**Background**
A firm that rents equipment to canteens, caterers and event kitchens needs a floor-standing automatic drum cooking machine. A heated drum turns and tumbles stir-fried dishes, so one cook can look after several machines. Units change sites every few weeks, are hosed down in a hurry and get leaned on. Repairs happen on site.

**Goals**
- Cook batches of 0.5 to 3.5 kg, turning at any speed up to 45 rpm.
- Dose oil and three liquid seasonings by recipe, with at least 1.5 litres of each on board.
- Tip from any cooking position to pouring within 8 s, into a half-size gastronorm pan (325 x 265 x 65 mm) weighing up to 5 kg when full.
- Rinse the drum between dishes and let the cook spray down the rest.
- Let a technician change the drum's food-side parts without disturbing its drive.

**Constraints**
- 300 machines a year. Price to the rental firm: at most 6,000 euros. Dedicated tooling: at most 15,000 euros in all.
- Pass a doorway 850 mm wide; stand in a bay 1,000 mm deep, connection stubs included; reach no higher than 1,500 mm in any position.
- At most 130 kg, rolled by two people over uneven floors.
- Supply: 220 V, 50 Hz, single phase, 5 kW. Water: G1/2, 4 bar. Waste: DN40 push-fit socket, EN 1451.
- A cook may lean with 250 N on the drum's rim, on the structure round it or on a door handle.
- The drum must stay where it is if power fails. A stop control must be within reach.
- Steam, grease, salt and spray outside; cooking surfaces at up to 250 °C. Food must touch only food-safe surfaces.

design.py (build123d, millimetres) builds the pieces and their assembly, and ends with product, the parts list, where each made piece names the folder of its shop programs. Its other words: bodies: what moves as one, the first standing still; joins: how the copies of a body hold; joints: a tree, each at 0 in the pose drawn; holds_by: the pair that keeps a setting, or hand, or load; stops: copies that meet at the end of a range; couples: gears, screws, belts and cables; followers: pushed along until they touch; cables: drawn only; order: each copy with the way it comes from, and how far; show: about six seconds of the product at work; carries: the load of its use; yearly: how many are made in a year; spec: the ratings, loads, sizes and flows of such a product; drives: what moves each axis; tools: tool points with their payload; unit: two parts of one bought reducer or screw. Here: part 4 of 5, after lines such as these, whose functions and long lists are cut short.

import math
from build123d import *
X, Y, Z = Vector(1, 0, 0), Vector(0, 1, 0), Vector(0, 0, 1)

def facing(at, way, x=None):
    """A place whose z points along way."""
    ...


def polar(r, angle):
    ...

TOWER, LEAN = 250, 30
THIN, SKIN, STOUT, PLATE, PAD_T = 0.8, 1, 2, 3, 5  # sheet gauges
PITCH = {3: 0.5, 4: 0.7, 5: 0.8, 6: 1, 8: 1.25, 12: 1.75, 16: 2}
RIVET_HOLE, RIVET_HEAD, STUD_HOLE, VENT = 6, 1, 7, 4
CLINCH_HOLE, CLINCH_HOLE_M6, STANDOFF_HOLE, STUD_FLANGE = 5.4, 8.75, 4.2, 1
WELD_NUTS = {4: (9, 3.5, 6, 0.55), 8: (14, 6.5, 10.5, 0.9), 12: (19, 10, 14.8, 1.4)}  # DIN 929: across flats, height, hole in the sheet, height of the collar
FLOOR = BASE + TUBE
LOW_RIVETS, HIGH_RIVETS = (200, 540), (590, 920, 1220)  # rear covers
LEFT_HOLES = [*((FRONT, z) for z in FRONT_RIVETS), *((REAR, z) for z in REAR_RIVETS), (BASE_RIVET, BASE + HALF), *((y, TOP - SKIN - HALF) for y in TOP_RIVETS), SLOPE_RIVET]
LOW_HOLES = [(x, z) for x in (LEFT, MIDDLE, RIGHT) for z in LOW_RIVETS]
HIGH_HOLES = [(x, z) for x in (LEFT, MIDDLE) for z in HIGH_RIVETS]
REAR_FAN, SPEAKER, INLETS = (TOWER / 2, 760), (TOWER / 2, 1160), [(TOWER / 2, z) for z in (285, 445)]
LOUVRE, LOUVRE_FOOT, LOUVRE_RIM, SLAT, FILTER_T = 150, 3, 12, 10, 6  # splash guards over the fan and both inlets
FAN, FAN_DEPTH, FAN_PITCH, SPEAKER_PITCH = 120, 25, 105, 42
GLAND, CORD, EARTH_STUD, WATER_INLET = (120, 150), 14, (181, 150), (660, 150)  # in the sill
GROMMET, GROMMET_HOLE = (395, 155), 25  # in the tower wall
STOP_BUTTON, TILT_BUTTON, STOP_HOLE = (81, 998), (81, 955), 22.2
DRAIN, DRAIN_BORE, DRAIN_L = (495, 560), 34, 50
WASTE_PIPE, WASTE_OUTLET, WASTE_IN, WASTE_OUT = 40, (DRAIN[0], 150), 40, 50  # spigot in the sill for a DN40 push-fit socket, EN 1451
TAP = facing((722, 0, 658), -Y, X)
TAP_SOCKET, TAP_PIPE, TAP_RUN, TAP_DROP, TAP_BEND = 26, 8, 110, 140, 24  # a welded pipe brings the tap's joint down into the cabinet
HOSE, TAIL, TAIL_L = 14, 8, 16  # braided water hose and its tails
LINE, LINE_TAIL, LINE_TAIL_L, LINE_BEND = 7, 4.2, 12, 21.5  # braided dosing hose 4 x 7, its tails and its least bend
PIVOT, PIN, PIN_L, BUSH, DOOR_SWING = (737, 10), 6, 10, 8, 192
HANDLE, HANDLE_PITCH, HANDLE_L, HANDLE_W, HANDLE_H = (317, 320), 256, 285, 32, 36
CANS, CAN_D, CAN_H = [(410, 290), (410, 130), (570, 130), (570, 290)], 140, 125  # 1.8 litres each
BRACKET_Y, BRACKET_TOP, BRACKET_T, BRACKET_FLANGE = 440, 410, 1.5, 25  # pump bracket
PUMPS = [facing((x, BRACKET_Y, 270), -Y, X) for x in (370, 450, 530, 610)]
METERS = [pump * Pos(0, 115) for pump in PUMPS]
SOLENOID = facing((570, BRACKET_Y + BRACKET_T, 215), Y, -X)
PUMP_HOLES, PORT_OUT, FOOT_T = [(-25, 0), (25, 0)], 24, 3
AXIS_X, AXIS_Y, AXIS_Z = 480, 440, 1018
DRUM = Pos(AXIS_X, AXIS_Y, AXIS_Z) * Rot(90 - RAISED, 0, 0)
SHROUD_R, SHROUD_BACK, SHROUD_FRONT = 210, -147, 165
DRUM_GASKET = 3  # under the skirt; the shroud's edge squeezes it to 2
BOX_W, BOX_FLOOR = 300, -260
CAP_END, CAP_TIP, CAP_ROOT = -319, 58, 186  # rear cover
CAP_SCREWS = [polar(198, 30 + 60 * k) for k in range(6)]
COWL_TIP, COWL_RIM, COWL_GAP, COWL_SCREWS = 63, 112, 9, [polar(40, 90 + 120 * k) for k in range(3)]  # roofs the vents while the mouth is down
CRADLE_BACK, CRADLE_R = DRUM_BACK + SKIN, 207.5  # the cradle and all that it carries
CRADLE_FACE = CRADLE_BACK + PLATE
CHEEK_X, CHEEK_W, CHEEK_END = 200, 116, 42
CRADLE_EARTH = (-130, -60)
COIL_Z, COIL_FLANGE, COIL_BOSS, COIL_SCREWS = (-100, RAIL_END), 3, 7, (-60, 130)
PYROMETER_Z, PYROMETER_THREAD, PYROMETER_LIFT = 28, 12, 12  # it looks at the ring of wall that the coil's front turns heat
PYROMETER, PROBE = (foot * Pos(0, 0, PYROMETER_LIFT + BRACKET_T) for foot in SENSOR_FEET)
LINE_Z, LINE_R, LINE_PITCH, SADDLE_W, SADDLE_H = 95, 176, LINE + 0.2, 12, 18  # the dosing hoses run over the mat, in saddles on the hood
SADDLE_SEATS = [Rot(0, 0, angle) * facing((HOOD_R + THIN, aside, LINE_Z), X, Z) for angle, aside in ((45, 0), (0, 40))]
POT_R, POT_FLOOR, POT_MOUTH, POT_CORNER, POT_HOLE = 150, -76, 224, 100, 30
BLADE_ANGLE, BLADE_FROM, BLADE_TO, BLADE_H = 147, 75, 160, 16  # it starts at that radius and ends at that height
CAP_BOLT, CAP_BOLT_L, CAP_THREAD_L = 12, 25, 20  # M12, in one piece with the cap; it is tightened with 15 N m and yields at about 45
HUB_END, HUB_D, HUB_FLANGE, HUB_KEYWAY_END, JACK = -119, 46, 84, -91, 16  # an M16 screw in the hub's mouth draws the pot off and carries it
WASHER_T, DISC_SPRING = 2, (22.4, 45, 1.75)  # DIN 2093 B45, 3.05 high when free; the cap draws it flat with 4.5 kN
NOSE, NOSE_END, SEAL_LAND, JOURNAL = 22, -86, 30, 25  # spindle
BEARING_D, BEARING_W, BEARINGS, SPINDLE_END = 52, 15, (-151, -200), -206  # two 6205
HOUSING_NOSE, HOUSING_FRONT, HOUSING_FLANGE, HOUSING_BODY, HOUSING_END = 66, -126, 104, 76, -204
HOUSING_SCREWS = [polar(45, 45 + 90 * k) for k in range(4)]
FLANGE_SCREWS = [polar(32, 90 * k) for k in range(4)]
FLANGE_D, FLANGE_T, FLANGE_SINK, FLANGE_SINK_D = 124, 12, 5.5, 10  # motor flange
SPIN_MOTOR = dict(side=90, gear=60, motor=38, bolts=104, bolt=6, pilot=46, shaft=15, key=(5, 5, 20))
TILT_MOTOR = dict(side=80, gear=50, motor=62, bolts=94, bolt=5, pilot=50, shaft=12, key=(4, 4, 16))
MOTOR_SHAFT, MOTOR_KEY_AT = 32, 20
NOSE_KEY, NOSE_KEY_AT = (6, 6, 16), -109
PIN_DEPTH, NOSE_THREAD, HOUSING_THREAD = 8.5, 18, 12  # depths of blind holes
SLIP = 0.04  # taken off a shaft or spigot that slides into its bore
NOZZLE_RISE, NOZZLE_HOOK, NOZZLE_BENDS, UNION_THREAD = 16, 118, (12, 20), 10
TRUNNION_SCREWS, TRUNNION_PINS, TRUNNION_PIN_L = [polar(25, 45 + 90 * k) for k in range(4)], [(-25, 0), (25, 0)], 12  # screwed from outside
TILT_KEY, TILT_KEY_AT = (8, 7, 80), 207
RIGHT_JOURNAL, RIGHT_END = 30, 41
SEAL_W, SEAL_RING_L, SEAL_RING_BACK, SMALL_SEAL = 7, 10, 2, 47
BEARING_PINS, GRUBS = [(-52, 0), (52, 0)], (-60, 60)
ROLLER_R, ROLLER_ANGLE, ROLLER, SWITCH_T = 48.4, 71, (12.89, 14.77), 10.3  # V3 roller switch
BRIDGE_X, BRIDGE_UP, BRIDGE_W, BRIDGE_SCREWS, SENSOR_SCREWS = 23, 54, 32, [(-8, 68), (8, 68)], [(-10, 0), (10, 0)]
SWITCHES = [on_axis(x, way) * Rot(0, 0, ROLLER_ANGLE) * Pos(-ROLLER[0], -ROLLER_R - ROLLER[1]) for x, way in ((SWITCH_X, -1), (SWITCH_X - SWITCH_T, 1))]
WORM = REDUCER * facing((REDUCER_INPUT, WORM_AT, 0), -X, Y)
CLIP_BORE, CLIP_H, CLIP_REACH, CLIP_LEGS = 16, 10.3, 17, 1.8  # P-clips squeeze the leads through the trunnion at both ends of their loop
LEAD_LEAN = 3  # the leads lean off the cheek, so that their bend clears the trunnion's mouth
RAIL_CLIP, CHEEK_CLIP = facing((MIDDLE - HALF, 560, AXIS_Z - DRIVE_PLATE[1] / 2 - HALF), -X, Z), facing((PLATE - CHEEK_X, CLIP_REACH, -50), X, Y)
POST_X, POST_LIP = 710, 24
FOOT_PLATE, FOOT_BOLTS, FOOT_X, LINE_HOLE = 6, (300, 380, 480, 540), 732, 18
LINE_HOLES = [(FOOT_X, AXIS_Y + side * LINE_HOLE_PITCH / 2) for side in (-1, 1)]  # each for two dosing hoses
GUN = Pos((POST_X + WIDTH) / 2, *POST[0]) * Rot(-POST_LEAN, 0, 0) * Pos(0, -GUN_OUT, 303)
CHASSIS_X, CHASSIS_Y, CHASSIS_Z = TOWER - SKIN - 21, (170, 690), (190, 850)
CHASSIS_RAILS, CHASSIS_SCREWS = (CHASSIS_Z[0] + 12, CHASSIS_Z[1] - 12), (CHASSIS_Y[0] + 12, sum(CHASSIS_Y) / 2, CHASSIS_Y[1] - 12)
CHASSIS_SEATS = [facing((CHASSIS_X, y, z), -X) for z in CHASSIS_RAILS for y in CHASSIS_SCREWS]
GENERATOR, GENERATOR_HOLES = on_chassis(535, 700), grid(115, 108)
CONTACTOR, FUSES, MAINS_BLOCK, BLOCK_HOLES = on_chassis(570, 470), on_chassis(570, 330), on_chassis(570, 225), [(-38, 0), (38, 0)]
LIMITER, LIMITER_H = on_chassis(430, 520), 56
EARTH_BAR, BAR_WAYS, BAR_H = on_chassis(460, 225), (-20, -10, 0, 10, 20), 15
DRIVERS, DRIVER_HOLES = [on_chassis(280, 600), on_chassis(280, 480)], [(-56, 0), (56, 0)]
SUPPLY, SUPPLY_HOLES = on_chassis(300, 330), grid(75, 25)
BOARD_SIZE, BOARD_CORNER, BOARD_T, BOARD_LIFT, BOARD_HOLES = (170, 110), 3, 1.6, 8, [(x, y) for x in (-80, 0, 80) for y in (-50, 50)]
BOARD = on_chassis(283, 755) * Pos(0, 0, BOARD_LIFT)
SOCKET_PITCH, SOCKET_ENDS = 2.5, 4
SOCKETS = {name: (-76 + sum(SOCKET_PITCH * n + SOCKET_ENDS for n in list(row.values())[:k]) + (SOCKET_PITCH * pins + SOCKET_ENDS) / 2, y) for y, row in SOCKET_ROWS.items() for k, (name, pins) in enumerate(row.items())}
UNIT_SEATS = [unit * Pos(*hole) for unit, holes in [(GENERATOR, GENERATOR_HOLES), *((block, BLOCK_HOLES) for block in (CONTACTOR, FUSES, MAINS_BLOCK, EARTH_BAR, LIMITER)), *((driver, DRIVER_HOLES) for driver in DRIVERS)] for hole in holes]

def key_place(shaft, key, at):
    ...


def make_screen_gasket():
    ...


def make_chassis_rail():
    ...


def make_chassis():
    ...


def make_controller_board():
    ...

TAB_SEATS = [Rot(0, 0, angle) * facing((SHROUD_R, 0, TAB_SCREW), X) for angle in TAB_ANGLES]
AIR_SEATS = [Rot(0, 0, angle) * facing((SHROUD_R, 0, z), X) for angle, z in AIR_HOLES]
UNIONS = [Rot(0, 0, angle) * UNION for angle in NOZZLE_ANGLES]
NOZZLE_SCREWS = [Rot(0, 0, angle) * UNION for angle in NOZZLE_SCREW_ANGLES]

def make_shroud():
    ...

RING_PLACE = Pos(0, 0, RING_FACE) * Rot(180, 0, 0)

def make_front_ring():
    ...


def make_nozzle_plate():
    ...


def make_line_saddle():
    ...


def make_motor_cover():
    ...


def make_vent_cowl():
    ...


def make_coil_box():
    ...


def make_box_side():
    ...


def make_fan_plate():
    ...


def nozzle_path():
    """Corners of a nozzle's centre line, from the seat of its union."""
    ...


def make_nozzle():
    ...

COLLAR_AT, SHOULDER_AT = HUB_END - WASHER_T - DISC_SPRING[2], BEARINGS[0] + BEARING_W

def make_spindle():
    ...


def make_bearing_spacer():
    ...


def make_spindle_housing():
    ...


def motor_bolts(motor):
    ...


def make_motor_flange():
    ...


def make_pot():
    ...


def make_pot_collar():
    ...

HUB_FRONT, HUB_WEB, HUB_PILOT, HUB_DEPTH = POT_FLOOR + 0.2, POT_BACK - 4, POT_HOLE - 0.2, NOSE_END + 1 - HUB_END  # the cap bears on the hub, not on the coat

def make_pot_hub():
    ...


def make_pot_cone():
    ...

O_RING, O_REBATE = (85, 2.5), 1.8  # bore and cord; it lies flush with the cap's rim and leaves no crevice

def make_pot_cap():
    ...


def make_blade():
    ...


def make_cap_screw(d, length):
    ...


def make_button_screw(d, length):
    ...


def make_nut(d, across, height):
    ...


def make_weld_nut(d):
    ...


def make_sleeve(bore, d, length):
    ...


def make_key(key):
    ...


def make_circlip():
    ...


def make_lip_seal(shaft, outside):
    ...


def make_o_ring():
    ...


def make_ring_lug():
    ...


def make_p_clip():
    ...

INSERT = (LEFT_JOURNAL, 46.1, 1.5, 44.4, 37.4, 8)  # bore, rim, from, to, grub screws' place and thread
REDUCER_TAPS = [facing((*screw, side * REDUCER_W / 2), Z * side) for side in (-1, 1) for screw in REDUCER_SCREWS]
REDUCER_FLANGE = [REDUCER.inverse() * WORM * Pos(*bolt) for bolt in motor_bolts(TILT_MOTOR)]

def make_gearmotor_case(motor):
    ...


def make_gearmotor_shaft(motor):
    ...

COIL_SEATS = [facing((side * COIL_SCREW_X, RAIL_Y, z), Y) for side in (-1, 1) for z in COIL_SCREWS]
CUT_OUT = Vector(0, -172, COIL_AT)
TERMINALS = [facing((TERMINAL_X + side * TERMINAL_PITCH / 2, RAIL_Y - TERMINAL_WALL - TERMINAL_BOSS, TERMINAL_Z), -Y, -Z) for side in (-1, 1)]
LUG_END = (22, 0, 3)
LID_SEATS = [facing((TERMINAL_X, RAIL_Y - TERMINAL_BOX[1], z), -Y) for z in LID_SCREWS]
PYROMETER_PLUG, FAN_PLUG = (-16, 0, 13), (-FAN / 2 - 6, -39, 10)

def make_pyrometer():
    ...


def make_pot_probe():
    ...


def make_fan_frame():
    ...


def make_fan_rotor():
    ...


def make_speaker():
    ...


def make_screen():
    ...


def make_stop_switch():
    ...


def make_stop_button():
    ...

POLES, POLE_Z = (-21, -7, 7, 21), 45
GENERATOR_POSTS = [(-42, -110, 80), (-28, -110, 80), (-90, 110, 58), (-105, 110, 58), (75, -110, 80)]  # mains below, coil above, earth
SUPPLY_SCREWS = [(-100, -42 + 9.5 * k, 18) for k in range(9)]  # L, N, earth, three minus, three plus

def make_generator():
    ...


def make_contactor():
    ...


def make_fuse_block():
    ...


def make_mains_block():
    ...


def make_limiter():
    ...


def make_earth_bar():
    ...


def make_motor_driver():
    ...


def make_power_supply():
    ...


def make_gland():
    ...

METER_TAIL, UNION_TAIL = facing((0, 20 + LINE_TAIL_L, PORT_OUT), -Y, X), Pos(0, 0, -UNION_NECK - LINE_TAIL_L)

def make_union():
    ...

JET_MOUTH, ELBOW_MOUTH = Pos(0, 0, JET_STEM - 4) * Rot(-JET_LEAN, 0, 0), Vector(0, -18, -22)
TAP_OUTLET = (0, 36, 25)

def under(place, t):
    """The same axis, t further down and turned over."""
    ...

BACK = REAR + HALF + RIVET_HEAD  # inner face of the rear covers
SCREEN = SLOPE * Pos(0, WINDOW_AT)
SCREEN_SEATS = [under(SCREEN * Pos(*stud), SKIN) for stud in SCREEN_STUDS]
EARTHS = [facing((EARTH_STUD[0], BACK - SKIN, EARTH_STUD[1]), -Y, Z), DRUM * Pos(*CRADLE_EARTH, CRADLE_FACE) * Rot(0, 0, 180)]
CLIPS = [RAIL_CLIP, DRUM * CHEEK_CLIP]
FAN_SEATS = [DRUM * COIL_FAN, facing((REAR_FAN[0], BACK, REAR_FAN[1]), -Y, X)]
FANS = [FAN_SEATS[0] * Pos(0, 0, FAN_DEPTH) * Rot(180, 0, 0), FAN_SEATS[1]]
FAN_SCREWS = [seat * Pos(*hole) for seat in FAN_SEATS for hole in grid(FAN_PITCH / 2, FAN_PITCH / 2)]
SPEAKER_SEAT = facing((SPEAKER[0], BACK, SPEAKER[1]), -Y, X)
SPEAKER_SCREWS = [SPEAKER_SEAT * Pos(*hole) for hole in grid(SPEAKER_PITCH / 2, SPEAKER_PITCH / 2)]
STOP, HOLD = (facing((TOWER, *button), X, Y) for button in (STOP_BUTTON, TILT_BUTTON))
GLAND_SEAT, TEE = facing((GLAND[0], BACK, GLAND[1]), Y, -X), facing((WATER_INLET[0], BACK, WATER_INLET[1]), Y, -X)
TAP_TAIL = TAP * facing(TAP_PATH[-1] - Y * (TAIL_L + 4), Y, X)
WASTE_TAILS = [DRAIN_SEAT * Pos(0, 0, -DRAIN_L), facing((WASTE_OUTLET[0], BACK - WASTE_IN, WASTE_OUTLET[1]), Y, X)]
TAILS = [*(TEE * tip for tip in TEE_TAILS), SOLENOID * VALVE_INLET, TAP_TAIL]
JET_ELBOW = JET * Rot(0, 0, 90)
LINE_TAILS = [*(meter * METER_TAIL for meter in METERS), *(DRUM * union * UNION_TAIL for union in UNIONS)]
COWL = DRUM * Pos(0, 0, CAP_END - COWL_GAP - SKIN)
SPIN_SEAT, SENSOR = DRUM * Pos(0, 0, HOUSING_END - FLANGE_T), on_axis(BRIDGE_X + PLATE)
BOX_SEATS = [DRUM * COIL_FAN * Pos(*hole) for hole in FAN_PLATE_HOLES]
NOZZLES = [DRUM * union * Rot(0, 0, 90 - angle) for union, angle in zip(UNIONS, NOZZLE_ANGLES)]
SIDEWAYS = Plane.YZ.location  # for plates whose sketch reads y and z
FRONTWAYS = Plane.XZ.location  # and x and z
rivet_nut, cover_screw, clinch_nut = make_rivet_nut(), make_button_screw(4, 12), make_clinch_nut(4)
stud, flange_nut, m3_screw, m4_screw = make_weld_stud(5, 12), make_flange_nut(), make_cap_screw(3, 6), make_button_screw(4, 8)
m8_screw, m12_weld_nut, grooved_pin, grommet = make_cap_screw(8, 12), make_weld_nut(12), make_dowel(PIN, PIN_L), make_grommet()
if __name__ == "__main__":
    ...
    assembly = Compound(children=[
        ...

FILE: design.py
        DRUM * PYROMETER * make_pyrometer(),  # Infrared sensor-1
        DRUM * PROBE * make_pot_probe(),  # Pot probe-1
        *[under(DRUM * seat, BRACKET_T) * make_nut(PYROMETER_THREAD, 17, 4) for seat in (PYROMETER, PROBE)],  # Sensor nut
        DRUM * make_shroud(),  # Shroud-1
        *[DRUM * seat * m4_screw for seat in TAB_SEATS],  # Shroud screw
        DRUM * RING_PLACE * make_front_ring(),  # Front ring-1
        *[DRUM * seat * make_line_saddle() for seat in SADDLE_SEATS],  # Line saddle
        DRUM * make_coil_box(),  # Coil box-1
        *[DRUM * Pos(x, 0, 0) * SIDEWAYS * make_box_side() for x in (-BOX_W / 2, BOX_W / 2 - SKIN)],  # Coil box side
        *[seat * Pos(0, 0, SKIN) * clinch_nut for seat in BOX_SEATS],  # Box nut
        FAN_SEATS[0] * make_fan_plate(),  # Fan plate-1
        *[under(seat, SKIN) * m4_screw for seat in BOX_SEATS],  # Fan plate screw
        *[place * make_fan_frame() for place in FANS],  # Fan frame
        *[place * make_fan_rotor() for place in FANS],  # Fan rotor
        *[under(seat, SKIN) * make_button_screw(4, 30) for seat in FAN_SCREWS[:4]],  # Fan screw
        *[under(seat, THIN + LOUVRE_FOOT) * make_button_screw(4, 35) for seat in FAN_SCREWS[4:]],  # Rear fan screw
        *[seat * Pos(0, 0, FAN_DEPTH) * make_nut(4, 7, 3.2) for seat in FAN_SCREWS],  # Fan nut
        DRUM * Pos(0, 0, CAP_END) * make_motor_cover(),  # Motor cover-1
        DRUM * Pos(0, 0, CRADLE_BACK) * make_sleeve(2 * CRADLE_R + 0.2, 2 * SHROUD_R + 2, DRUM_GASKET),  # Drum gasket-1
        *[under(DRUM * Pos(*at, CRADLE_BACK), SKIN) * m4_screw for at in CAP_SCREWS],  # Motor cover screw
        *[COWL * Pos(*at, SKIN) * make_sleeve(3, STANDOFF_HOLE, COWL_GAP + SKIN) for at in COWL_SCREWS],  # Cowl standoff
        COWL * make_vent_cowl(),  # Vent cowl-1
        *[under(COWL * Pos(*at), 0) * make_button_screw(3, 6) for at in COWL_SCREWS],  # Cowl screw
        DRUM * make_nozzle_plate(),  # Nozzle plate-1
        *[DRUM * seat * m4_screw for seat in NOZZLE_SCREWS],  # Nozzle plate screw
        *[under(DRUM * seat, 2 * SKIN + 0.04) * make_weld_nut(4) for seat in NOZZLE_SCREWS],  # Nozzle plate nut
        *[DRUM * place * make_union() for place in UNIONS],  # Union
        *[under(DRUM * place, SKIN + 0.1) * make_nut(UNION_THREAD, 13, 4) for place in UNIONS],  # Union nut
        *[place * make_nozzle() for place in NOZZLES],  # Nozzle

        DRUM * make_spindle_housing(),  # Spindle housing-1
        *[DRUM * Pos(*at, CRADLE_FACE) * make_cap_screw(6, 12) for at in HOUSING_SCREWS],  # Housing screw
        DRUM * Pos(0, 0, HOUSING_FRONT - 1 - SEAL_W) * make_lip_seal(SEAL_LAND + SLIP, SMALL_SEAL),  # Spindle seal-1
        *[DRUM * Pos(0, 0, z) * make_sleeve(33.6, BEARING_D, BEARING_W) for z in BEARINGS],  # Spindle bearing outer
        *[DRUM * Pos(0, 0, z) * make_sleeve(JOURNAL, 33.6, BEARING_W) for z in BEARINGS],  # Spindle bearing inner
        DRUM * Pos(0, 0, BEARINGS[1] + BEARING_W) * make_bearing_spacer(),  # Bearing spacer-1
        DRUM * Pos(0, 0, BEARINGS[1] - 1.2) * make_circlip(),  # Spindle circlip-1
        DRUM * make_spindle(),  # Spindle-1
        SPIN_SEAT * make_motor_flange(),  # Motor flange-1
        *[under(SPIN_SEAT * Pos(*at), -FLANGE_SINK) * make_cap_screw(5, 16) for at in FLANGE_SCREWS],  # Flange screw
        SPIN_SEAT * make_gearmotor_case(SPIN_MOTOR),  # Spin motor-1
        SPIN_SEAT * make_gearmotor_shaft(SPIN_MOTOR),  # Spin motor shaft-1
        SPIN_SEAT * key_place(SPIN_MOTOR["shaft"], SPIN_MOTOR["key"], MOTOR_KEY_AT) * make_key(SPIN_MOTOR["key"]),  # Spin motor key-1
        *[under(SPIN_SEAT * Pos(*at), SPIN_MOTOR["gear"]) * make_cap_screw(6, 70) for at in motor_bolts(SPIN_MOTOR)],  # Spin motor screw
        DRUM * Pos(0, 0, COLLAR_AT) * make_sleeve(*DISC_SPRING),  # Disc spring-1

        DRUM * Pos(0, 0, HUB_END - WASHER_T) * make_sleeve(NOSE + 0.2, HUB_D, WASHER_T),  # Heat washer-1
        DRUM * key_place(NOSE, NOSE_KEY, NOSE_KEY_AT) * make_key(NOSE_KEY),  # Pot key-1
        DRUM * make_pot(),  # Pot-1
        DRUM * make_pot_hub(),  # Pot hub-1
        DRUM * make_pot_cone(),  # Pot cone-1
        under(DRUM * Pos(0, 0, POT_MOUTH), 0) * make_pot_collar(),  # Pot collar-1
        DRUM * Pos(0, 0, HUB_FRONT) * make_pot_cap(),  # Pot cap-1
        DRUM * Pos(0, 0, (POT_FLOOR + HUB_FRONT + O_REBATE) / 2) * make_o_ring(),  # Cap O-ring-1
        DRUM * Rot(0, 0, BLADE_ANGLE) * Pos(0, STOUT / 2) * FRONTWAYS * make_blade(),  # Stirring blade-1

        SCREEN * make_screen(),  # Touchscreen-1
        SCREEN * Pos(0, 0, -SKIN - STUD_FLANGE) * make_screen_gasket(),  # Screen gasket-1
        *[seat * stud for seat in SCREEN_SEATS],  # Screen stud
        *[seat * Pos(0, 0, 5) * flange_nut for seat in SCREEN_SEATS],  # Screen nut
        STOP * make_stop_switch(),  # Stop switch-1
        STOP * make_stop_button(),  # Stop button-1
        HOLD * make_stop_switch(),  # Tilt switch-1
        HOLD * make_stop_button(),  # Tilt button-1
        *[under(seat, SKIN) * make_nut(22, 25, 3) for seat in (STOP, HOLD)],  # Stop switch nut
        SPEAKER_SEAT * make_speaker(),  # Speaker-1
        *[under(seat, THIN) * make_button_screw(3, 6) for seat in SPEAKER_SCREWS],  # Speaker screw
        *[seat * Pos(0, 0, STOUT) * make_nut(3, 5.5, 2.4) for seat in SPEAKER_SCREWS],  # Speaker nut
        GLAND_SEAT * make_gland(),  # Cable gland-1
        under(GLAND_SEAT, SKIN) * make_nut(25, 32, 6),  # Gland nut-1
        *[seat * grommet for seat in (facing((TOWER, *GROMMET), X), DRUM * AIR_SEATS[0])],  # Grommet
        *[seat * stud for seat in CLIPS],  # Clip stud
        *[seat * Pos(0, 0, STUD_FLANGE) * make_p_clip() for seat in CLIPS],  # Cable clip
        *[seat * Pos(0, 0, STUD_FLANGE + CLIP_LEGS) * flange_nut for seat in CLIPS],  # Clip nut
        *[seat * stud for seat in EARTHS],  # Earth stud
        *[seat * Pos(0, 0, STUD_FLANGE) * make_ring_lug() for seat in EARTHS],  # Earth lug
        *[seat * Pos(0, 0, STUD_FLANGE + 0.8) * flange_nut for seat in EARTHS],  # Earth nut
        *[Pos(CHASSIS_X, 0, z) * make_chassis_rail() for z in CHASSIS_RAILS],  # Chassis rail
        *[under(seat, BRACKET_T) * clinch_nut for seat in CHASSIS_SEATS],  # Rail nut
        Pos() * make_chassis(),  # Chassis-1
        *[seat * Pos(0, 0, STOUT) * m4_screw for seat in CHASSIS_SEATS],  # Chassis screw
        *[under(seat, STOUT) * clinch_nut for seat in UNIT_SEATS],  # Chassis nut
        *[seat * Pos(0, 0, FOOT_T) * m4_screw for seat in UNIT_SEATS],  # Unit screw
        GENERATOR * make_generator(),  # Induction generator-1
        CONTACTOR * make_contactor(),  # Contactor-1
        FUSES * make_fuse_block(),  # Fuse block-1
        MAINS_BLOCK * make_mains_block(),  # Mains terminals-1
        EARTH_BAR * make_earth_bar(),  # Earth bar-1
        LIMITER * make_limiter(),  # Temperature limiter-1
        *[place * make_motor_driver() for place in DRIVERS],  # Motor driver
        SUPPLY * make_power_supply(),  # Power supply-1
        *[under(SUPPLY * Pos(*at), STOUT) * make_button_screw(4, 6) for at in SUPPLY_HOLES],  # Supply screw
        BOARD * make_controller_board(),  # Controller board-1
        *[BOARD * Pos(*at, -BOARD_LIFT - STOUT) * make_sleeve(3, STANDOFF_HOLE, BOARD_LIFT + STOUT) for at in BOARD_HOLES],  # Board standoff
        *[BOARD * Pos(*at, BOARD_T) * m3_screw for at in BOARD_HOLES],  # Board screw
    ])


# ---- Cables and hoses. Only the gun's hose can be seen
def at(place, *point):
    return (place * Pos(*point)).position


def way_of(d, *corners, body="frame", radius=None):
    """Points and directions along straight runs between the corners, with bends of a little over three diameters."""
    line, r = [Vector(p) for p in corners], radius or 3.3 * d
    if body == "drum":
        line = [at(DRUM, p) for p in line]
    ways = [(b - a).normalized() for a, b in zip(line, line[1:])]
    stops = [(line[0], ways[0])]
    for corner, a, b in zip(line[1:], ways, ways[1:]):
        half = math.radians(a.get_angle(b)) / 2
        reach = r * math.tan(half)
        stops += [(corner - a * reach, a), (corner + (b - a).normalized() * r * (1 / math.cos(half) - 1), (a + b).normalized()), (corner + b * reach, b)]
    return [[body, [round(v, 2) for v in point], [round(v, 4) for v in way]] for point, way in [*stops, (line[-1], ways[-1])]]


def cable(d, finish, *corners, **words):
    return {"d": d, "finish": finish, "through": way_of(d, *corners, **words)}


def plug(name, lane):
    """Out of a socket on the controller, as far as a lane in front of it."""
    socket = at(BOARD, *SOCKETS[name], BOARD_T)
    return socket, Vector(lane, socket.Y, socket.Z)


def lead(d, name, lane, level, *corners):
    """From a socket along its lane, up or down to a level, and on through the corners."""
    socket, out = plug(name, lane)
    return cable(d, "grey plastic", socket, out, (lane, out.Y, level), *corners)


def into(place, point, lane):
    """From a lane straight onto a terminal on the chassis."""
    end = at(place, *point)
    return Vector(lane, end.Y, end.Z), end


def pole(place, k, y):
    return at(place, POLES[k], y, POLE_Z)


def through_trunnion(d, finish, inside, bore, window, outside):
    """From a part in the drum, through the clip on the cheek, along the left trunnion's bore and out of its window; then a hanging loop, the clip on the rail, and on through the tower.
    inside ends with the z at which the lead turns toward the clip."""
    cheek, rail = (at(clip, bore[0] - CLIP_REACH, 0, STUD_FLANGE + CLIP_H + bore[1]) for clip in (CHEEK_CLIP, RAIL_CLIP))
    before, after = (cheek.X + (z - cheek.Z) * math.tan(math.radians(LEAD_LEAN)) for z in (inside[-1], bore[1]))
    drum = way_of(d, *inside[:-1], (before, cheek.Y, inside[-1]), (after, *bore), (-CHEEK_X - window, *bore), (-CHEEK_X - window, -36, bore[1]), body="drum")
    loop = ["frame", [round(AXIS_X - CHEEK_X - window + 15, 2), AXIS_Y + 25, round(rail.Z - 50, 2)], [0.3, 1, 0]]
    return {"d": d, "finish": finish, "through": [*drum, loop, *way_of(d, rail - Y * 12, (rail.X, outside[0][1], rail.Z), *outside)]}


def to_board(name, k):
    lane, level = 112 + 6 * k, 870 - 6 * k
    socket, out = plug(name, lane)
    return [(lane, AXIS_Y + 160 - 6 * k, level), (lane, out.Y, level), out, socket]


def dosing_line(k):
    """Braided silicone hose 4 x 7 for 15 bar, clamped at both ends: from a union over the mat, through both saddles and the right trunnion; in a slack loop down the post, and on to its flow meter."""
    up, back = (LINE_PITCH / 2 * side for side in ((-1, 1)[k // 2], (1, -1)[k % 2]))
    tail, meter, lane, corner = UNIONS[k] * UNION_TAIL, at(LINE_TAILS[k]), LINE_Z + LINE_PITCH * (1.5 - k), LINE_R * math.tan(math.radians(22.5))
    over_mat = [at(tail), at(tail, 0, 0, -13.5), (at(tail).X, LINE_R + 5, lane), (corner, LINE_R, lane), (LINE_R, corner, lane)]
    drum = way_of(LINE, *over_mat, (LINE_R + 1 + back, up, lane), (LINE_R + 1 + back, up, back), (CHEEK_X + 10, up, back), body="drum", radius=LINE_BEND)
    x, y, z, level = 741 + up, AXIS_Y - back, AXIS_Z + up, 470 + 8 * (3 - k)
    hole = (FOOT_X + up, LINE_HOLES[k % 2][1])
    post = way_of(LINE, (POST_X, y, z), (x, y, z), (x, y + 45, z - 50), (hole[0], y + 45, z - 110), (hole[0], y - 45, z - 190), (*hole, 770), (*hole, level), (meter.X, meter.Y, level), meter, radius=LINE_BEND)
    return {"d": LINE, "finish": "white rubber", "through": drum + post}


def coil_lead(k, under_rail, z, lane):
    """From a lug out of its gland, under the left coil rail and through the trunnion to the generator."""
    lug, post = at(TERMINALS[k], LUG_END), at(GENERATOR, GENERATOR_POSTS[2 + k])
    return through_trunnion(6, "white rubber", [lug, (lug.X, lug.Y, CRADLE_FACE + 12), *under_rail, *round_rail(z)[1:], lane], ((-3.5, -4), (-4.9, 2))[k], 113, [(168, post.Y, 845), post])


def round_rail(z):
    """Between the left coil rail and the shroud."""
    return [(*polar(r, angle), z) for r, angle in ((204, 225), (205.5, 213), (203, 203))]


def to_cabinet(name, k, *corners):
    """Down the tower and through the grommet, each lead at its own place in the bundle."""
    y, z, lane = GROMMET[0] + 4.2 * (k % 3 - 1), GROMMET[1] + 4.2 * (k // 3 - 1), 178 - 4.2 * k
    return lead(4, name, lane, z, (lane, y, z), (corners[0][0], y, z), *corners)


def suction_line(k):
    inlet, (x, y), top = at(PUMPS[k], 0, 34, 56), CANS[k], at(PUMPS[k], 0, 34, 56).Z
    return cable(6, "clear", inlet, inlet - Y * 30, (x, y, top), (x, y, FLOOR + 2 * THIN + 3))


def core(finish, name, side, lane, level, terminal):
    """One core of a two-pole plug, to a screw terminal on the chassis."""
    socket, out = (point - Y * side * SOCKET_PITCH / 2 for point in plug(name, lane))
    return cable(2.4, finish, socket, out, (lane, out.Y, level), *into(terminal, (0, 0, 0), lane))


def wire(d, finish, start, end, lane):
    """From one screw terminal on the chassis to another, along a lane in front of both."""
    return cable(d, finish, *into(start, (0, 0, 0), lane)[::-1], *into(end, (0, 0, 0), lane))


def end_switch_lead(name, place, lane):
    out = at(place, 45, 4.5, SWITCH_T / 2)
    side = AXIS_Y + (100 if out.Y > AXIS_Y else -100)
    return lead(4, name, lane, 925, (out.X, side, 925), (out.X, side, out.Z + 22), out, at(place, 21.9, 4.5, SWITCH_T / 2))


def motor_outlet(motor, ahead=0):
    return -motor["side"] / 2 - 8, 0, ahead - motor["gear"] - 2


GLAND_END, WIRE_X = at(GLAND_SEAT, 0, 0, -10), CHASSIS_X - STOUT - POLE_Z
EARTH, LIVE, NEUTRAL, PLUS, MINUS = "#8fb31d plastic", "brown plastic", "blue plastic", "red plastic", "black plastic"
SCREWS, WAYS = [SUPPLY * Pos(screw) for screw in SUPPLY_SCREWS], [EARTH_BAR * Pos(x, 0, BAR_H - 1) for x in BAR_WAYS]
SPIN_END = Pos(0, 0, HOUSING_END - FLANGE_T)
HOSE_TOP = at(TAP, *TAP_OUTLET)

CABLES = [
    # Mains
    cable(CORD, "black rubber", at(GLAND_SEAT, 0, 0, 31), GLAND_END),
    *[cable(4.5, finish, GLAND_END + X * side, (GLAND[0] + side, end.Y, GLAND[1]), (end.X, end.Y, GLAND[1]), end)
      for finish, side, end in ((LIVE, 0, pole(MAINS_BLOCK, 1, -22)), (NEUTRAL, -4.6, pole(MAINS_BLOCK, 2, -22)), (EARTH, 4.6, at(WAYS[3], 0, -6, -6)))],
    *[run for k, finish in ((1, LIVE), (2, NEUTRAL)) for run in (
        cable(4.5, finish, pole(MAINS_BLOCK, k, 22), pole(FUSES, k, -40)),
        cable(4.5, finish, pole(FUSES, k, 40), pole(CONTACTOR, k, -40)),
        cable(4.5, finish, pole(CONTACTOR, k, 40), pole(CONTACTOR, k, 58), at(GENERATOR, GENERATOR_POSTS[k - 1]) - Z * 20, at(GENERATOR, GENERATOR_POSTS[k - 1])))],
    wire(4.5, LIVE, MAINS_BLOCK * Pos(POLES[1], 14, POLE_Z + 4), FUSES * Pos(POLES[3], -32, POLE_Z + 6), 155),
    cable(3, LIVE, pole(FUSES, 3, 40), pole(FUSES, 3, 55), pole(FUSES, 3, 55) - Y * 60, *into(SCREWS[0], (0, 0, 0), 185)),
    wire(3, NEUTRAL, MAINS_BLOCK * Pos(POLES[2], 14, POLE_Z + 4), SCREWS[1], 134),
    # Earth, from its bar to the sill, the generator and the power supply
    cable(4.5, EARTH, at(WAYS[1], 0, 6, -6), at(WAYS[1], 0, 42, -6), at(EARTHS[0], 117, 0, 4), at(EARTHS[0], 22, 0, 4)),
    cable(4.5, EARTH, at(GENERATOR, GENERATOR_POSTS[4]), *into(WAYS[2], (0, 0, 0), at(GENERATOR, GENERATOR_POSTS[4]).X)),
    wire(3, EARTH, WAYS[4], SCREWS[2], 140),
    # 24 V
    *[core(finish, "supply", side, lane, screw.position.Z, screw) for finish, side, lane, screw in ((PLUS, -1, 160, SCREWS[8]), (MINUS, 1, 165, SCREWS[5]))],
    cable(3, PLUS, *into(SCREWS[6], (0, 0, 0), WIRE_X)[::-1], pole(CONTACTOR, 3, -62) - Y * 110, pole(CONTACTOR, 3, -62), pole(CONTACTOR, 3, -40)),
    *[wire(3, PLUS, CONTACTOR * Pos(POLES[3], 32, POLE_Z + 11), driver * Pos(-30, 42, 26), lane) for driver, lane in zip(DRIVERS, (135, 128))],
    *[wire(3, MINUS, screw, driver * Pos(-40, 42, 26), lane) for screw, driver, lane in zip(SCREWS[3:], DRIVERS, (99, 111))],
    *[core(PLUS, "switched", side, lane, 560, CONTACTOR * Pos(POLES[0], side * 32, POLE_Z + 11)) for side, lane in ((1, 122), (-1, 117))],
    lead(4, "contactor", 153, 470, (153, 480, 470), at(CONTACTOR, 60, 0, 30), at(CONTACTOR, 28, 0, 30)),
    lead(4, "stop", 170, 880, (170, *STOP_BUTTON), at(STOP, 0, 0, -37)),
    cable(4, "grey plastic", at(HOLD, 0, 0, -37), (190, *TILT_BUTTON), (190, 185, 870), at(DRIVERS[0], 95, 72, 20), at(DRIVERS[0], 15, 72, 20), at(DRIVERS[0], 15, 46, 20)),
    lead(4, "limiter", 80, at(LIMITER, 0, 14).Z, *into(LIMITER, (POLES[3], 14, LIMITER_H - 4), 80)),
    # Screen, speaker, fan and generator
    lead(5, "screen", 150, 900, at(SCREEN, 0, -40, -60), at(SCREEN, 0, -40, -18)),
    cable(4, "grey plastic", at(SCREEN, 0, 40, -18), at(SCREEN, 0, 40, -50), (SPEAKER[0], 300, SPEAKER[1]), at(SPEAKER_SEAT, 0, 0, 32)),
    lead(4, "rear fan", 85, 835, (42, BACK - FAN_PLUG[2], 835), at(FANS[1], FAN_PLUG) - X * 17, at(FANS[1], FAN_PLUG)),
    cable(4, "grey plastic", *plug("generator", 146), (146, plug("generator", 146)[1].Y, GENERATOR.position.Z), at(GENERATOR, 141, 0, 80)),
    # Tilt drive
    *[lead(4, name, 184, at(driver, 30, 42).Z + 40, at(driver, 30, 42, 60), at(driver, 30, 42, 26)) for name, driver in zip(("tilt", "spin"), DRIVERS)],
    cable(7, "black plastic", at(WORM, motor_outlet(TILT_MOTOR)), at(WORM, motor_outlet(TILT_MOTOR, 26)), (93.5, 546, 880), (93.5, 280, 880), *into(DRIVERS[0], (0, 42, 26), 93.5)),
    lead(4, "angle", 60, 900, (BRIDGE_X + 5, AXIS_Y, 900), at(SENSOR, 0, -11, 3)),
    end_switch_lead("end up", SWITCHES[0], 70),
    end_switch_lead("end down", SWITCHES[1], 76),
    # Through the left trunnion, all sheathed in silicone and the signal leads screened. Each plugs or bolts to its part in the drum, so with the shroud off the part comes out and the lead stays
    coil_lead(0, [(-141, -150, CRADLE_FACE + 12)], CRADLE_FACE + 12, -94),
    coil_lead(1, [(-118, -168, CRADLE_FACE + 16)], CRADLE_FACE + 26, -84),
    through_trunnion(7, "black rubber", [at(SPIN_END, motor_outlet(SPIN_MOTOR)), at(SPIN_END, motor_outlet(SPIN_MOTOR, 26)), (-140, 1.5, -185), (-140, 1.5, -142), -108], (1, 4.7), 120,
                     [(104, AXIS_Y + 170, 845), (104, 280, 845), *into(DRIVERS[1], (0, 42, 26), 104)]),
    through_trunnion(4, EARTH, [(CRADLE_EARTH[0] - 22, CRADLE_EARTH[1], CRADLE_FACE + 4), (-180, CRADLE_EARTH[1], CRADLE_FACE + 4), (-180, CRADLE_EARTH[1], -105), -72], (0.9, -1.7), 119,
                     [(161, 705, 850), (161, 705, WAYS[0].position.Z), *into(WAYS[0], (0, 0, 0), 161)]),
    through_trunnion(4, "grey rubber", [at(PYROMETER, PYROMETER_PLUG), at(PYROMETER, PYROMETER_PLUG) - X * 55, (*polar(195, 157.5), -74), -74], (5.9, -1.8), 126, to_board("infrared", 0)),
    through_trunnion(3, "green rubber", [at(PROBE, PYROMETER_PLUG), at(PROBE * Pos(-24, 0, 0), PYROMETER_PLUG), (*polar(198, 158), -66), -66], (4.3, -5.3), 126,
                     [(88, 630, 845), (88, 630, at(LIMITER, 0, -14).Z), *into(LIMITER, (POLES[0], -14, LIMITER_H - 4), 88)]),
    through_trunnion(4, "grey rubber", [CUT_OUT, CUT_OUT - Y * 24, (*polar(200, 245), -104), *round_rail(-104), -104], (0.9, -6.2), 119, to_board("coil sensor", 1)),
    through_trunnion(4, "grey rubber", [(FAN_PLUG[0], -245, 20), (-102, -245, 20), (*polar(232, 246), 20), (*polar(190, 246), 20), (*polar(198, 238), -74), *round_rail(-74), -74], (5.9, 2.2), 126, to_board("coil fan", 2)),
    # Pumps, meters and valve
    *[to_cabinet(f"pump {k + 1}", k, (at(pump).X, 416, 185), at(pump, 0, -45, PORT_OUT)) for k, pump in enumerate(PUMPS)],
    *[to_cabinet(f"meter {k + 1}", k + 4, (at(meter).X - 28, 378, 200), at(meter, -28, 0, 62), at(meter, 0, 0, 62), at(meter, 0, 0, 46)) for k, meter in enumerate(METERS)],
    to_cabinet("valve", 8, (300, 540, 190), at(SOLENOID, 0, 0, 98), at(SOLENOID, 0, 0, 66)),
    # Seasoning; from pump to meter the tube is of polyethylene 6 x 4, for 10 bar
    *[suction_line(k) for k in range(4)],
    *[cable(6, "clear", at(pump, 0, 60, PORT_OUT), at(meter, 0, -32, PORT_OUT)) for pump, meter in zip(PUMPS, METERS)],
    *[dosing_line(k) for k in range(4)],
    # Water: braided hose 8 x 14 for 20 bar wherever the mains stand; tube 8 x 6 from the valve to the open jet; waste hose 40 x 46
    cable(HOSE, "blue rubber", at(TAILS[0]), at(TAILS[0], 0, 0, -60), at(TAILS[2], 0, -70, -49), at(TAILS[2], 0, 0, -49), at(TAILS[2]), radius=44),
    cable(HOSE, "blue rubber", at(TAILS[1]), at(TAILS[1], 0, 0, -150), (690, TAP_RUN, 330), at(TAP_TAIL, 0, 0, -50), at(TAP_TAIL)),
    cable(8, "blue plastic", at(SOLENOID, 0, 36, PORT_OUT), at(SOLENOID, 0, 230, PORT_OUT), at(JET_ELBOW, ELBOW_MOUTH - Y * 68), at(JET_ELBOW, ELBOW_MOUTH)),
    cable(WASTE_PIPE + 6, "grey plastic", at(WASTE_TAILS[0]), (*DRAIN, WASTE_OUTLET[1]), at(WASTE_TAILS[1]), radius=142),
    {"d": 13, "finish": "chrome", "through": [["frame", list(point), list(way)] for point, way in (
        (at(GUN, 0, 0, -38), -Plane(GUN).z_dir), ((745, 275, 890), (0.15, -0.45, -1)), ((760, 240, 780), (0.02, 0, -1)), ((760, 268, 620), (0, 0.2, -1)), ((760, 284, 440), (0, -0.15, -1)), ((762, 218, 340), (0, -1, -0.6)),
        ((765, 92, 304), (0, -1, -0.05)), ((765, 0, 312), (-0.1, -1, 0.25)), ((738, -52, 390), (-0.15, -0.2, 1)), ((739, -72, 540), (0, -0.2, 1)), ((739, -103, 700), (0, 0, 1)), ((730, -64, 742), (-0.2, 1, 0)), (HOSE_TOP, -Z))]},
]


def made(names, material="stainless steel 304", finish="brushed stainless steel", **words):
    return {name: {"folder": name.lower().replace(" ", "_"), "material": material, "finish": finish, **words} for name in names.split(", ")}


def standard(names, size):
    return {name: {"bought": size, "material": "stainless steel 304", "finish": "stainless steel"} for name in names.split(", ")}


def bought(name, material, finish, grams, *threads, **words):
    return {"bought": name, "material": material, "finish": finish, "grams": grams, **({"threads": list(threads)} if threads else {}), **words}


def thread(d, start, end, place=Pos(), male=False, pitch=None):
    return {"male": male, "d": d, "pitch": pitch or PITCH[d], "from": list(at(place, 0, 0, start)), "to": list(at(place, 0, 0, end))}


def back_nut(name, d, pitch, height, grams, material="stainless steel 304", finish="stainless steel"):
    return bought(name, material, finish, grams, thread(d, 0, height, pitch=pitch))


def weld_stud(d, length):
    return bought(f"weld stud M{d} x {length}, ISO 13918 PT, stainless", "stainless steel 304", "stainless steel", round(0.0054 * d * d * length, 1), thread(d, 2, length, male=True))


def weld_nut(d, grams):
    _, height, _, collar = WELD_NUTS[d]
    return bought(f"hexagon weld nut M{d}, DIN 929, stainless", "stainless steel 304", "stainless steel", grams, thread(d, -collar, height))


def half_grooved_pin(standard_number, length):
    return bought(f"half-length grooved pin {PIN} x {length}, ISO {standard_number}, stainless", "stainless steel 304", "stainless steel", round(0.22 * length, 1))


def key(size):
    return bought("parallel key DIN6885 A {} x {} x {}, steel C45".format(*size), "steel C45", "bright steel", round(0.0075 * math.prod(size), 1))


def lip_seal(shaft, outside):
    return bought(f"rotary shaft seal {shaft} x {outside} x {SEAL_W}, type A, FKM", "rubber FKM", "brown rubber", 17)


def flow(medium, bar, inlet, outlet, bore):
    return {"of": medium, "bar": bar, "in": list(inlet), "out": list(outlet), "bore": bore}


def one(names):
    return [name if name[-1].isdigit() else name + "-1" for name in names.split(", ")]


def each(name, count, first=1):
    return [f"{name}-{k}" for k in range(first, first + count)]


def join(kind, base, others):
    return [[one(base)[0], other, kind] for other in (one(others) if isinstance(others, str) else others)]


def pairs(kind, these, those):
    return [[a, b, kind] for a, b in zip(these, those)]


def put(copies, way, travel=40, **words):
    way = Plane(way).z_dir if isinstance(way, Location) else Vector(way).normalized()
    return {"put": one(copies) if isinstance(copies, str) else copies, "from": [round(v, 5) for v in way], "travel": travel, **words}


def thread_in(copies, *moves):
    """Put in along several straight moves, which are listed from its place outward."""
    return {"put": one(copies) if isinstance(copies, str) else copies, "path": [[round(v, 3) for v in move] for move in moves]}


def group(name, first, *steps):
    return {"group": name, "steps": [{"put": one(first)}, *steps]}


def fit(name, way, travel):
    return put(["@" + name], way, travel)


def grub_threads(bore, rim, start, end, grub_at, grub):
    return [thread(grub, bore / 2, rim / 2, facing((0, 0, grub_at), polar(1, angle))) for angle in GRUBS]


AHEAD, ABOVE = Plane(DRUM).z_dir, Plane(DRUM).y_dir
CASTOR = "swivel castor 63 x 28, stem M12 x 15, red polyurethane tyre, 70 kg, the front pair with brake"
WORM_GEAR = "worm reducer size 050, 80:1, self-locking, hollow output 25"
TILT_GEARMOTOR = "brushless gear motor 24 V 60 W, 3000 rpm, 12.5:1, flange 80, with Hall sensors"
SPIN_GEARMOTOR = "brushless gear motor 24 V 120 W, 3000 rpm, 60:1, flange 90, IP54, with Hall sensors"
COIL = "dished induction coil 5 kW, litz wire potted on a former, with ferrites, mica sheet, thermistor, thermal cut-out and an IP65 terminal box"
END_SWITCH, STOP_SWITCH = "limit switch, V3 body with a short roller arm, 5 A", "panel push button 22 mm, latching, normally closed, 5 A"
TILT_SWITCH = "panel push button 22 mm with black cap, spring return, normally open, 5 A"
AXIAL_FAN, SPRAY_GUN = "axial fan 120 x 120 x 25, IP55, with plug, 24 V 4 W, 135 m3/h", "kitchen spray gun G1/2 with lever valve"
MAGNET_CATCH, ANGLE_VALVE = "magnetic catch 46 x 14, 4 kg", "angle valve G1/2, chrome"
TOWER_UNIT = "flanged bearing unit UCF207, shaft 35, bolts 92 apart"
LOUVRE_UNIT = "louvred splash guard 150 x 150 for a 120 fan opening, clip-on, with sealed frame; IP54 with its washable filter mat"
TUBES = ("Left base rail, Middle base rail, Right base rail, Cabinet cross rail, Tower cross rail, Front left upright, Front middle upright, Rear left upright, Rear middle upright, "
         "Rear right upright, Post upright, Door upright, Top rail, Lower drive rail, Upper drive rail, Door rail, Post rail")
LEFT_COUNT, LOW_COUNT, HIGH_COUNT = len(LEFT_HOLES), len(LOW_HOLES), len(HIGH_HOLES)
RIVETED = [*["Front left upright-1"] * 3, *["Rear left upright-1"] * 3, "Left base rail-1", *["Top rail-1"] * 2, "Slope strip-1", *(f"Rear {side} upright-1" for side in ("left", "middle", "right") for _ in LOW_RIVETS),
           *(f"Rear {side} upright-1" for side in ("left", "middle") for _ in HIGH_RIVETS), *["Door upright-1"] * 2]
PADS, FORKS = one("Left pad, Pivot pad, Left pad-2, Rear pad"), each("Braked fork", 2) + each("Castor fork", 2)
NOZZLE_MOUTH = nozzle_path()[3] + (nozzle_path()[2] - nozzle_path()[3]).normalized()
CLAMP_WAYS = [(Z * 100, Y * 120), (Z * 60, Y * 120), (Y * 50, Z * 80, Y * 300), (-X * 60, -Y * 200)]
TILT_AXIS = {"at": [AXIS_X, AXIS_Y, AXIS_Z], "axis": [1, 0, 0]}

product = {
    "name": "Automatic drum cooking machine",
    "yearly": 300,
    "pieces": {
        **made(TUBES),
        **made("Left pad, Pivot pad, Rear pad, Floor, Tower front, Tower wall, Tower panel, Panel strap, Slope strip, Left cover, Lower rear cover, Upper rear cover, Sill, Side panel, Chassis rail"),
        **made("Deck, Bowl, Bowl side, Ledge, Receiving table, Strainer, Tap pipe, Door, Door lug, Hinge plate, Can rack, Seasoning can, Can lid, Pump bracket"),
        **made("Post, Post heel, Post foot, Post cover, Gun holder, Post seal ring, Tower seal ring"),
        **made("Drive plate, Reducer bracket, Switch plate, Sensor bridge, Left trunnion, Right trunnion, Cradle, Cradle rib, Left coil rail, Right coil rail"),
        **made("Shroud, Slot cover, Front ring, Nozzle plate, Line saddle, Coil box, Coil box side, Fan plate, Motor cover, Vent cowl, Heat hood, Heat screen, Sensor bracket, Bearing spacer"),
        **made("Spindle", threads=[thread(CAP_BOLT, NOSE_END, NOSE_END - NOSE_THREAD)]),
        **made("Nozzle", finish="polished stainless steel"),
        **made("Door strike", "stainless steel 430"),
        **made("Cam", "steel C45", "zinc steel"),
        **made("Pot, Pot hub, Pot cone, Stirring blade", "stainless steel 430", "#161616 paint"),  # no paint but a baked ceramic non-stick coat for food, rated to 400 C, as on the collar
        **made("Pot cap", "stainless steel 430", "#161616 paint", threads=[thread(CAP_BOLT, CAP_THREAD_L - CAP_BOLT_L, -CAP_BOLT_L, male=True)]),
        **made("Pot collar", "stainless steel 430", "#2c2c2c paint"),
        **made("Spindle housing, Motor flange", "aluminium 6061-T6", "anodised aluminium"),
        **made("Chassis", "aluminium 5052-H32", "aluminium"),
        **made("Fascia", "PC", "black plastic"),
        **made("Controller board", "FR4", "green"),

        # Stainless A2 throughout; every screw on the drum and the tilt drive is set with thread locker
        **standard("Cover screw, Hinge screw", "ISO7380 M4x12"),
        **standard("Handle screw, Coil screw, Fan plate screw, Unit screw, Chassis screw, Pump screw, Motor cover screw, Shroud screw, Nozzle plate screw, Louvre screw", "ISO7380 M4x8"),
        **standard("Post cover screw, Supply screw", "ISO7380 M4x6"),
        **standard("Fan screw", "ISO7380 M4x30"),
        **standard("Rear fan screw", "ISO7380 M4x35"),
        **standard("Terminal lid screw", "ISO7380 M3x8"),
        **standard("Speaker screw, Sensor screw, Cowl screw", "ISO7380 M3x6"),
        **standard("Bridge screw, Board screw", "ISO4762 M3x6"),
        **standard("Switch screw", "ISO4762 M3x14"),
        **standard("Flange screw", "ISO4762 M5x16"),
        **standard("Tilt motor screw", "ISO4762 M5x60"),
        **standard("Housing screw", "ISO4762 M6x12"),
        **standard("Trunnion screw", "ISO7380 M6x20"),
        **standard("Spin motor screw", "ISO4762 M6x70"),
        **standard("Post bolt", "ISO4762 M6x10"),
        **standard("Reducer screw, Stop screw", "ISO4762 M8x12"),
        **standard("Bracket bolt", "ISO4762 M8x16"),
        **standard("Bearing bolt", "ISO4762 M12x30"),
        **standard("Cam screw", "ISO4026 M4x10"),
        **standard("Tower bearing grub", "ISO4026 M8x8"),
        **standard("Catch screw", "TAPPING 2.9x9.5"),
        **standard("Speaker nut", "ISO4032 M3"),
        **standard("Fan nut, Louvre nut", "ISO4032 M4"),
        **standard("Box nut, Chassis nut, Rail nut, Pump nut, Post nut, Cradle nut, Tab nut", "CLINCH M4"),  # in stainless sheet they are of the hardened grade
        **standard("Trunnion nut", "CLINCH M6"),
        **standard("Board standoff, Cowl standoff", "STANDOFF M3x10"),
        # The grooved half of each pin grips its drilled hole, and the plain half stands out; drawn plain
        "Door pin": half_grooved_pin(8745, PIN_L),
        "Bearing pin": half_grooved_pin(8745, PIN_L),
        "Trunnion pin": half_grooved_pin(8741, TRUNNION_PIN_L),
        "Angle magnet": {"bought": "MAGNET 6x3"},  # magnetised across its diameter
        "Cap O-ring": bought("O-ring 85 x 2.5, silicone in a PFA jacket, for food, to 260 C", "silicone", "clear", 2),
        "Heat washer": bought("mica washer 22.2 x 46 x 2, to 700 C", "mica", "#c8b88c", 5.5),
        "Disc spring": bought("disc spring DIN 2093 B45, 45 x 22.4 x 1.75, stainless", "stainless steel 304", "stainless steel", 16.5),
        "Heat mat": bought("glass-fibre insulating felt 6 mm, foil-faced, to 550 C", "glass-fibre felt", "aluminium", 160),
        **{name: bought("closed-cell EPDM foam tape 6 x 1.5, self-adhesive", "EPDM foam", "black rubber", grams)
           for name, grams in (("Cover gasket", 5), ("Screen gasket", 0.8), ("Lower rear gasket", 1.4), ("Upper rear gasket", 2.6))},
        "Drum gasket": bought("closed-cell silicone foam strip 3.4 x 3, self-adhesive, to 200 C", "silicone foam", "grey rubber", 4),
        "Window grommet": bought("oval rubber grommet for a slot 34 x 20", "rubber", "black rubber", 2),
        "Spindle bearing outer": {"bought": "BEARING 6205"},
        "Spindle bearing inner": {"bought": "BEARING 6205"},
        "Spindle circlip": bought("shaft circlip DIN 471 25 x 1.2, groove 23.9 x 1.3", "spring steel", "blackened spring steel", 1.8),
        "Rivet nut": bought("blind rivet nut M4, flat head, sheet 0.5-3, stainless", "stainless steel 304", "stainless steel", 1.4, thread(4, RIVET_HEAD, -8)),
        **{name: weld_stud(5, 12) for name in ("Panel stud", "Screen stud", "Earth stud", "Clip stud")},
        **{name: back_nut("serrated flange nut M5, stainless, DIN 6923", 5, PITCH[5], 5, 2.1) for name in ("Panel nut", "Screen nut", "Earth nut", "Clip nut", "Coil nut")},
        "Castor nut": weld_nut(12, 15),
        "Bearing weld nut": weld_nut(12, 15),
        "Bracket weld nut": weld_nut(8, 6),
        "Nozzle plate nut": weld_nut(4, 1.2),
        "Tilt key": key(TILT_KEY),
        "Pot key": key(NOSE_KEY),
        "Tilt motor key": key(TILT_MOTOR["key"]),
        "Spin motor key": key(SPIN_MOTOR["key"]),
        "Tower seal": bought("V-ring VA-35, FKM", "rubber FKM", "brown rubber", 3.5),
        "Post bush": bought("plain bush 30 x 34 x 10, dry-running plastic", "acetal (POM)", "dark grey plastic", 2.9),
        "Post seal": lip_seal(RIGHT_JOURNAL, SMALL_SEAL),
        "Spindle seal": lip_seal(SEAL_LAND, SMALL_SEAL),
        "Door bush": bought("flanged plain bush 6 x 8 x 6, flange 12, plastic", "PA6", "dark grey plastic", 0.3),
        "Grommet": bought("push-in rubber grommet with a tapered lip, for a 25 mm hole, 25 x 19, 1 mm panel", "rubber", "black rubber", 3, flexible=True),
        "Line bush": bought("snap bush for an 18 hole, bore 15, 40 long, nylon", "PA6", "black plastic", 3.5),
        "Cable clip": bought("rubber-lined retaining clamp DIN 3016, 16 x 12, M5", "zinc steel", "zinc steel", 9),
        "Earth lug": bought("ring terminal M5, yellow, 4 to 6 mm2", "copper", "tin", 2),
        "Coil lug": bought("crimp lug M5, 10 mm2", "copper", "tin", 2),

        "Castor head": bought(CASTOR, "zinc steel", "zinc steel", 80, thread(12, 0, 15, male=True)),
        "Braked fork": bought(CASTOR, "zinc steel", "zinc steel", 175),
        "Castor fork": bought(CASTOR, "zinc steel", "zinc steel", 135),
        "Wheel centre": bought(CASTOR, "PP", "#d8d0b8 plastic", 40),
        "Tyre": bought(CASTOR, "TPU", "#8c1410 plastic", 34),
        "Handle": bought("bow handle, 256 centres, M4", "PA6-GF30", "#e6e6e6 plastic", 130, *(thread(4, 0, 8, Pos(0, side * HANDLE_PITCH / 2)) for side in (-1, 1))),
        "Catch housing": bought(MAGNET_CATCH, "ABS", "white plastic", 3.3),
        "Catch magnet": bought(MAGNET_CATCH, "ferrite magnet between mild steel poles", "zinc steel", 11),

        "Tower bearing housing": bought(TOWER_UNIT, "cast iron", "green paint", 1280),
        "Tower bearing ring": bought(TOWER_UNIT, "bearing steel 100Cr6", "bright steel", 216, *grub_threads(*INSERT)),
        "Reducer case": bought(WORM_GEAR, "aluminium A380", "#3c66a0 paint", 2000, *(thread(8, 0, -10, tap) for tap in REDUCER_TAPS), *(thread(5, 0, 10, tap) for tap in REDUCER_FLANGE)),
        "Worm wheel": bought(WORM_GEAR, "phosphor bronze", "bronze", 1100),
        "Worm": bought(WORM_GEAR, "case-hardening steel 16MnCr5", "bright steel", 400),

        "Tilt motor": bought(TILT_GEARMOTOR, "aluminium A380", "black paint", 1700),
        "Tilt motor shaft": bought(TILT_GEARMOTOR, "steel C45", "bright steel", 50),
        "Spin motor": bought(SPIN_GEARMOTOR, "aluminium A380", "black paint", 2600),
        "Spin motor shaft": bought(SPIN_GEARMOTOR, "steel C45", "bright steel", 80),
        "End switch": bought(END_SWITCH, "PBT-GF30", "black plastic", 6.1),
        "End switch lever": bought(END_SWITCH, "stainless steel 304", "stainless steel", 0.8),
        "Angle sensor": bought("absolute magnetic angle sensor module, 5 V, 12 bit, analogue output", "FR4", "green", 3),

        "Coil former": bought(COIL, "PPS-GF40", "black plastic", 520, *(thread(4, 0, COIL_BOSS, seat) for seat in COIL_SEATS), *(thread(3, 0, -COIL_BOSS, seat) for seat in LID_SEATS)),
        "Coil winding": bought(COIL, "copper", "copper", 750),
        "Coil ferrites": bought(COIL, "ferrite", "dark grey", 200),
        "Mica sheet": bought(COIL, "mica", "#c8b88c", 115),
        "Coil terminal": bought(COIL, "brass CW617N", "brass", 3, thread(5, 0, 9, male=True)),
        "Terminal lid": bought(COIL, "PPS-GF40", "black plastic", 11),
        "Infrared sensor": bought("miniature infrared temperature sensor M12 x 1 with plug, IP65, stands 120 C, 24 V, 4 to 20 mA for 0 to 400 C", "stainless steel 304", "stainless steel", 22, thread(PYROMETER_THREAD, 0, -8, male=True, pitch=1)),
        "Pot probe": bought("sprung sliding thermocouple, type K, M12 x 1 with plug, for turning drums, to 450 C, 1 s", "stainless steel 304", "stainless steel", 28, thread(PYROMETER_THREAD, 0, -8, male=True, pitch=1)),
        "Sensor nut": back_nut("sensor nut M12 x 1", PYROMETER_THREAD, 1, 4, 4),
        "Temperature limiter": bought("safety temperature limiter for a type K probe, 24 V 2 W, set to 290 C, latching; its contact opens also on a broken probe or lost supply", "PA6-GF30 V0", "light grey plastic", 130),
        "Fan frame": bought(AXIAL_FAN, "PBT-GF30", "black plastic", 102),
        "Fan rotor": bought(AXIAL_FAN, "PBT-GF30", "dark grey plastic", 70),
        "Louvre frame": bought(LOUVRE_UNIT, "ABS V0", "light grey plastic", 50),
        "Louvre": bought(LOUVRE_UNIT, "ABS V0", "light grey plastic", 100),
        "Filter mat": bought(LOUVRE_UNIT, "polyester felt", "white felt", 4),
        "Touchscreen": bought("7 inch serial touchscreen with voice output, 24 V 5 W", "glass", "#6e7072 paint", 380),
        "Speaker": bought("loudspeaker 52 square, 8 ohm 3 W", "steel DC01", "black paint", 90),
        "Stop switch": bought(STOP_SWITCH, "stainless steel 304", "chrome", 29, thread(22, 0, -16, male=True, pitch=1)),
        "Stop button": bought(STOP_SWITCH, "stainless steel 304", "chrome", 5),
        "Tilt switch": bought(TILT_SWITCH, "stainless steel 304", "chrome", 29, thread(22, 0, -16, male=True, pitch=1)),
        "Tilt button": bought(TILT_SWITCH, "PA6", "black plastic", 1.3),
        "Stop switch nut": back_nut("panel nut M22 x 1", 22, 1, 3, 5, "brass", "nickel"),
        "Cable gland": bought("cable gland M25 x 1.5, cable 9 to 17 mm, nylon, IP68", "PA6", "light grey plastic", 19, thread(25, 0, -10, male=True, pitch=1.5)),
        "Gland nut": back_nut("locknut M25 x 1.5, nylon", 25, 1.5, 6, 3, "PA6", "light grey plastic"),
        "Induction generator": bought("induction generator 220 V 5 kW, half bridge, with mains filter, heat sink and its own fan, RS-485", "aluminium 6063-T6", "aluminium", 4200),
        "Contactor": bought("contactor, 4 poles, 32 A, coil 24 V DC", "PA6-GF30 V0", "dark grey plastic", 520),
        "Fuse block": bought("fuse holder for 10 x 38 cartridges, 3 poles: 32 A, neutral link and 4 A", "PA6-GF30 V0", "light grey plastic", 230),
        "Mains terminals": bought("covered terminal block, 2 poles, 41 A", "PA6-GF30 V0", "grey plastic", 70),
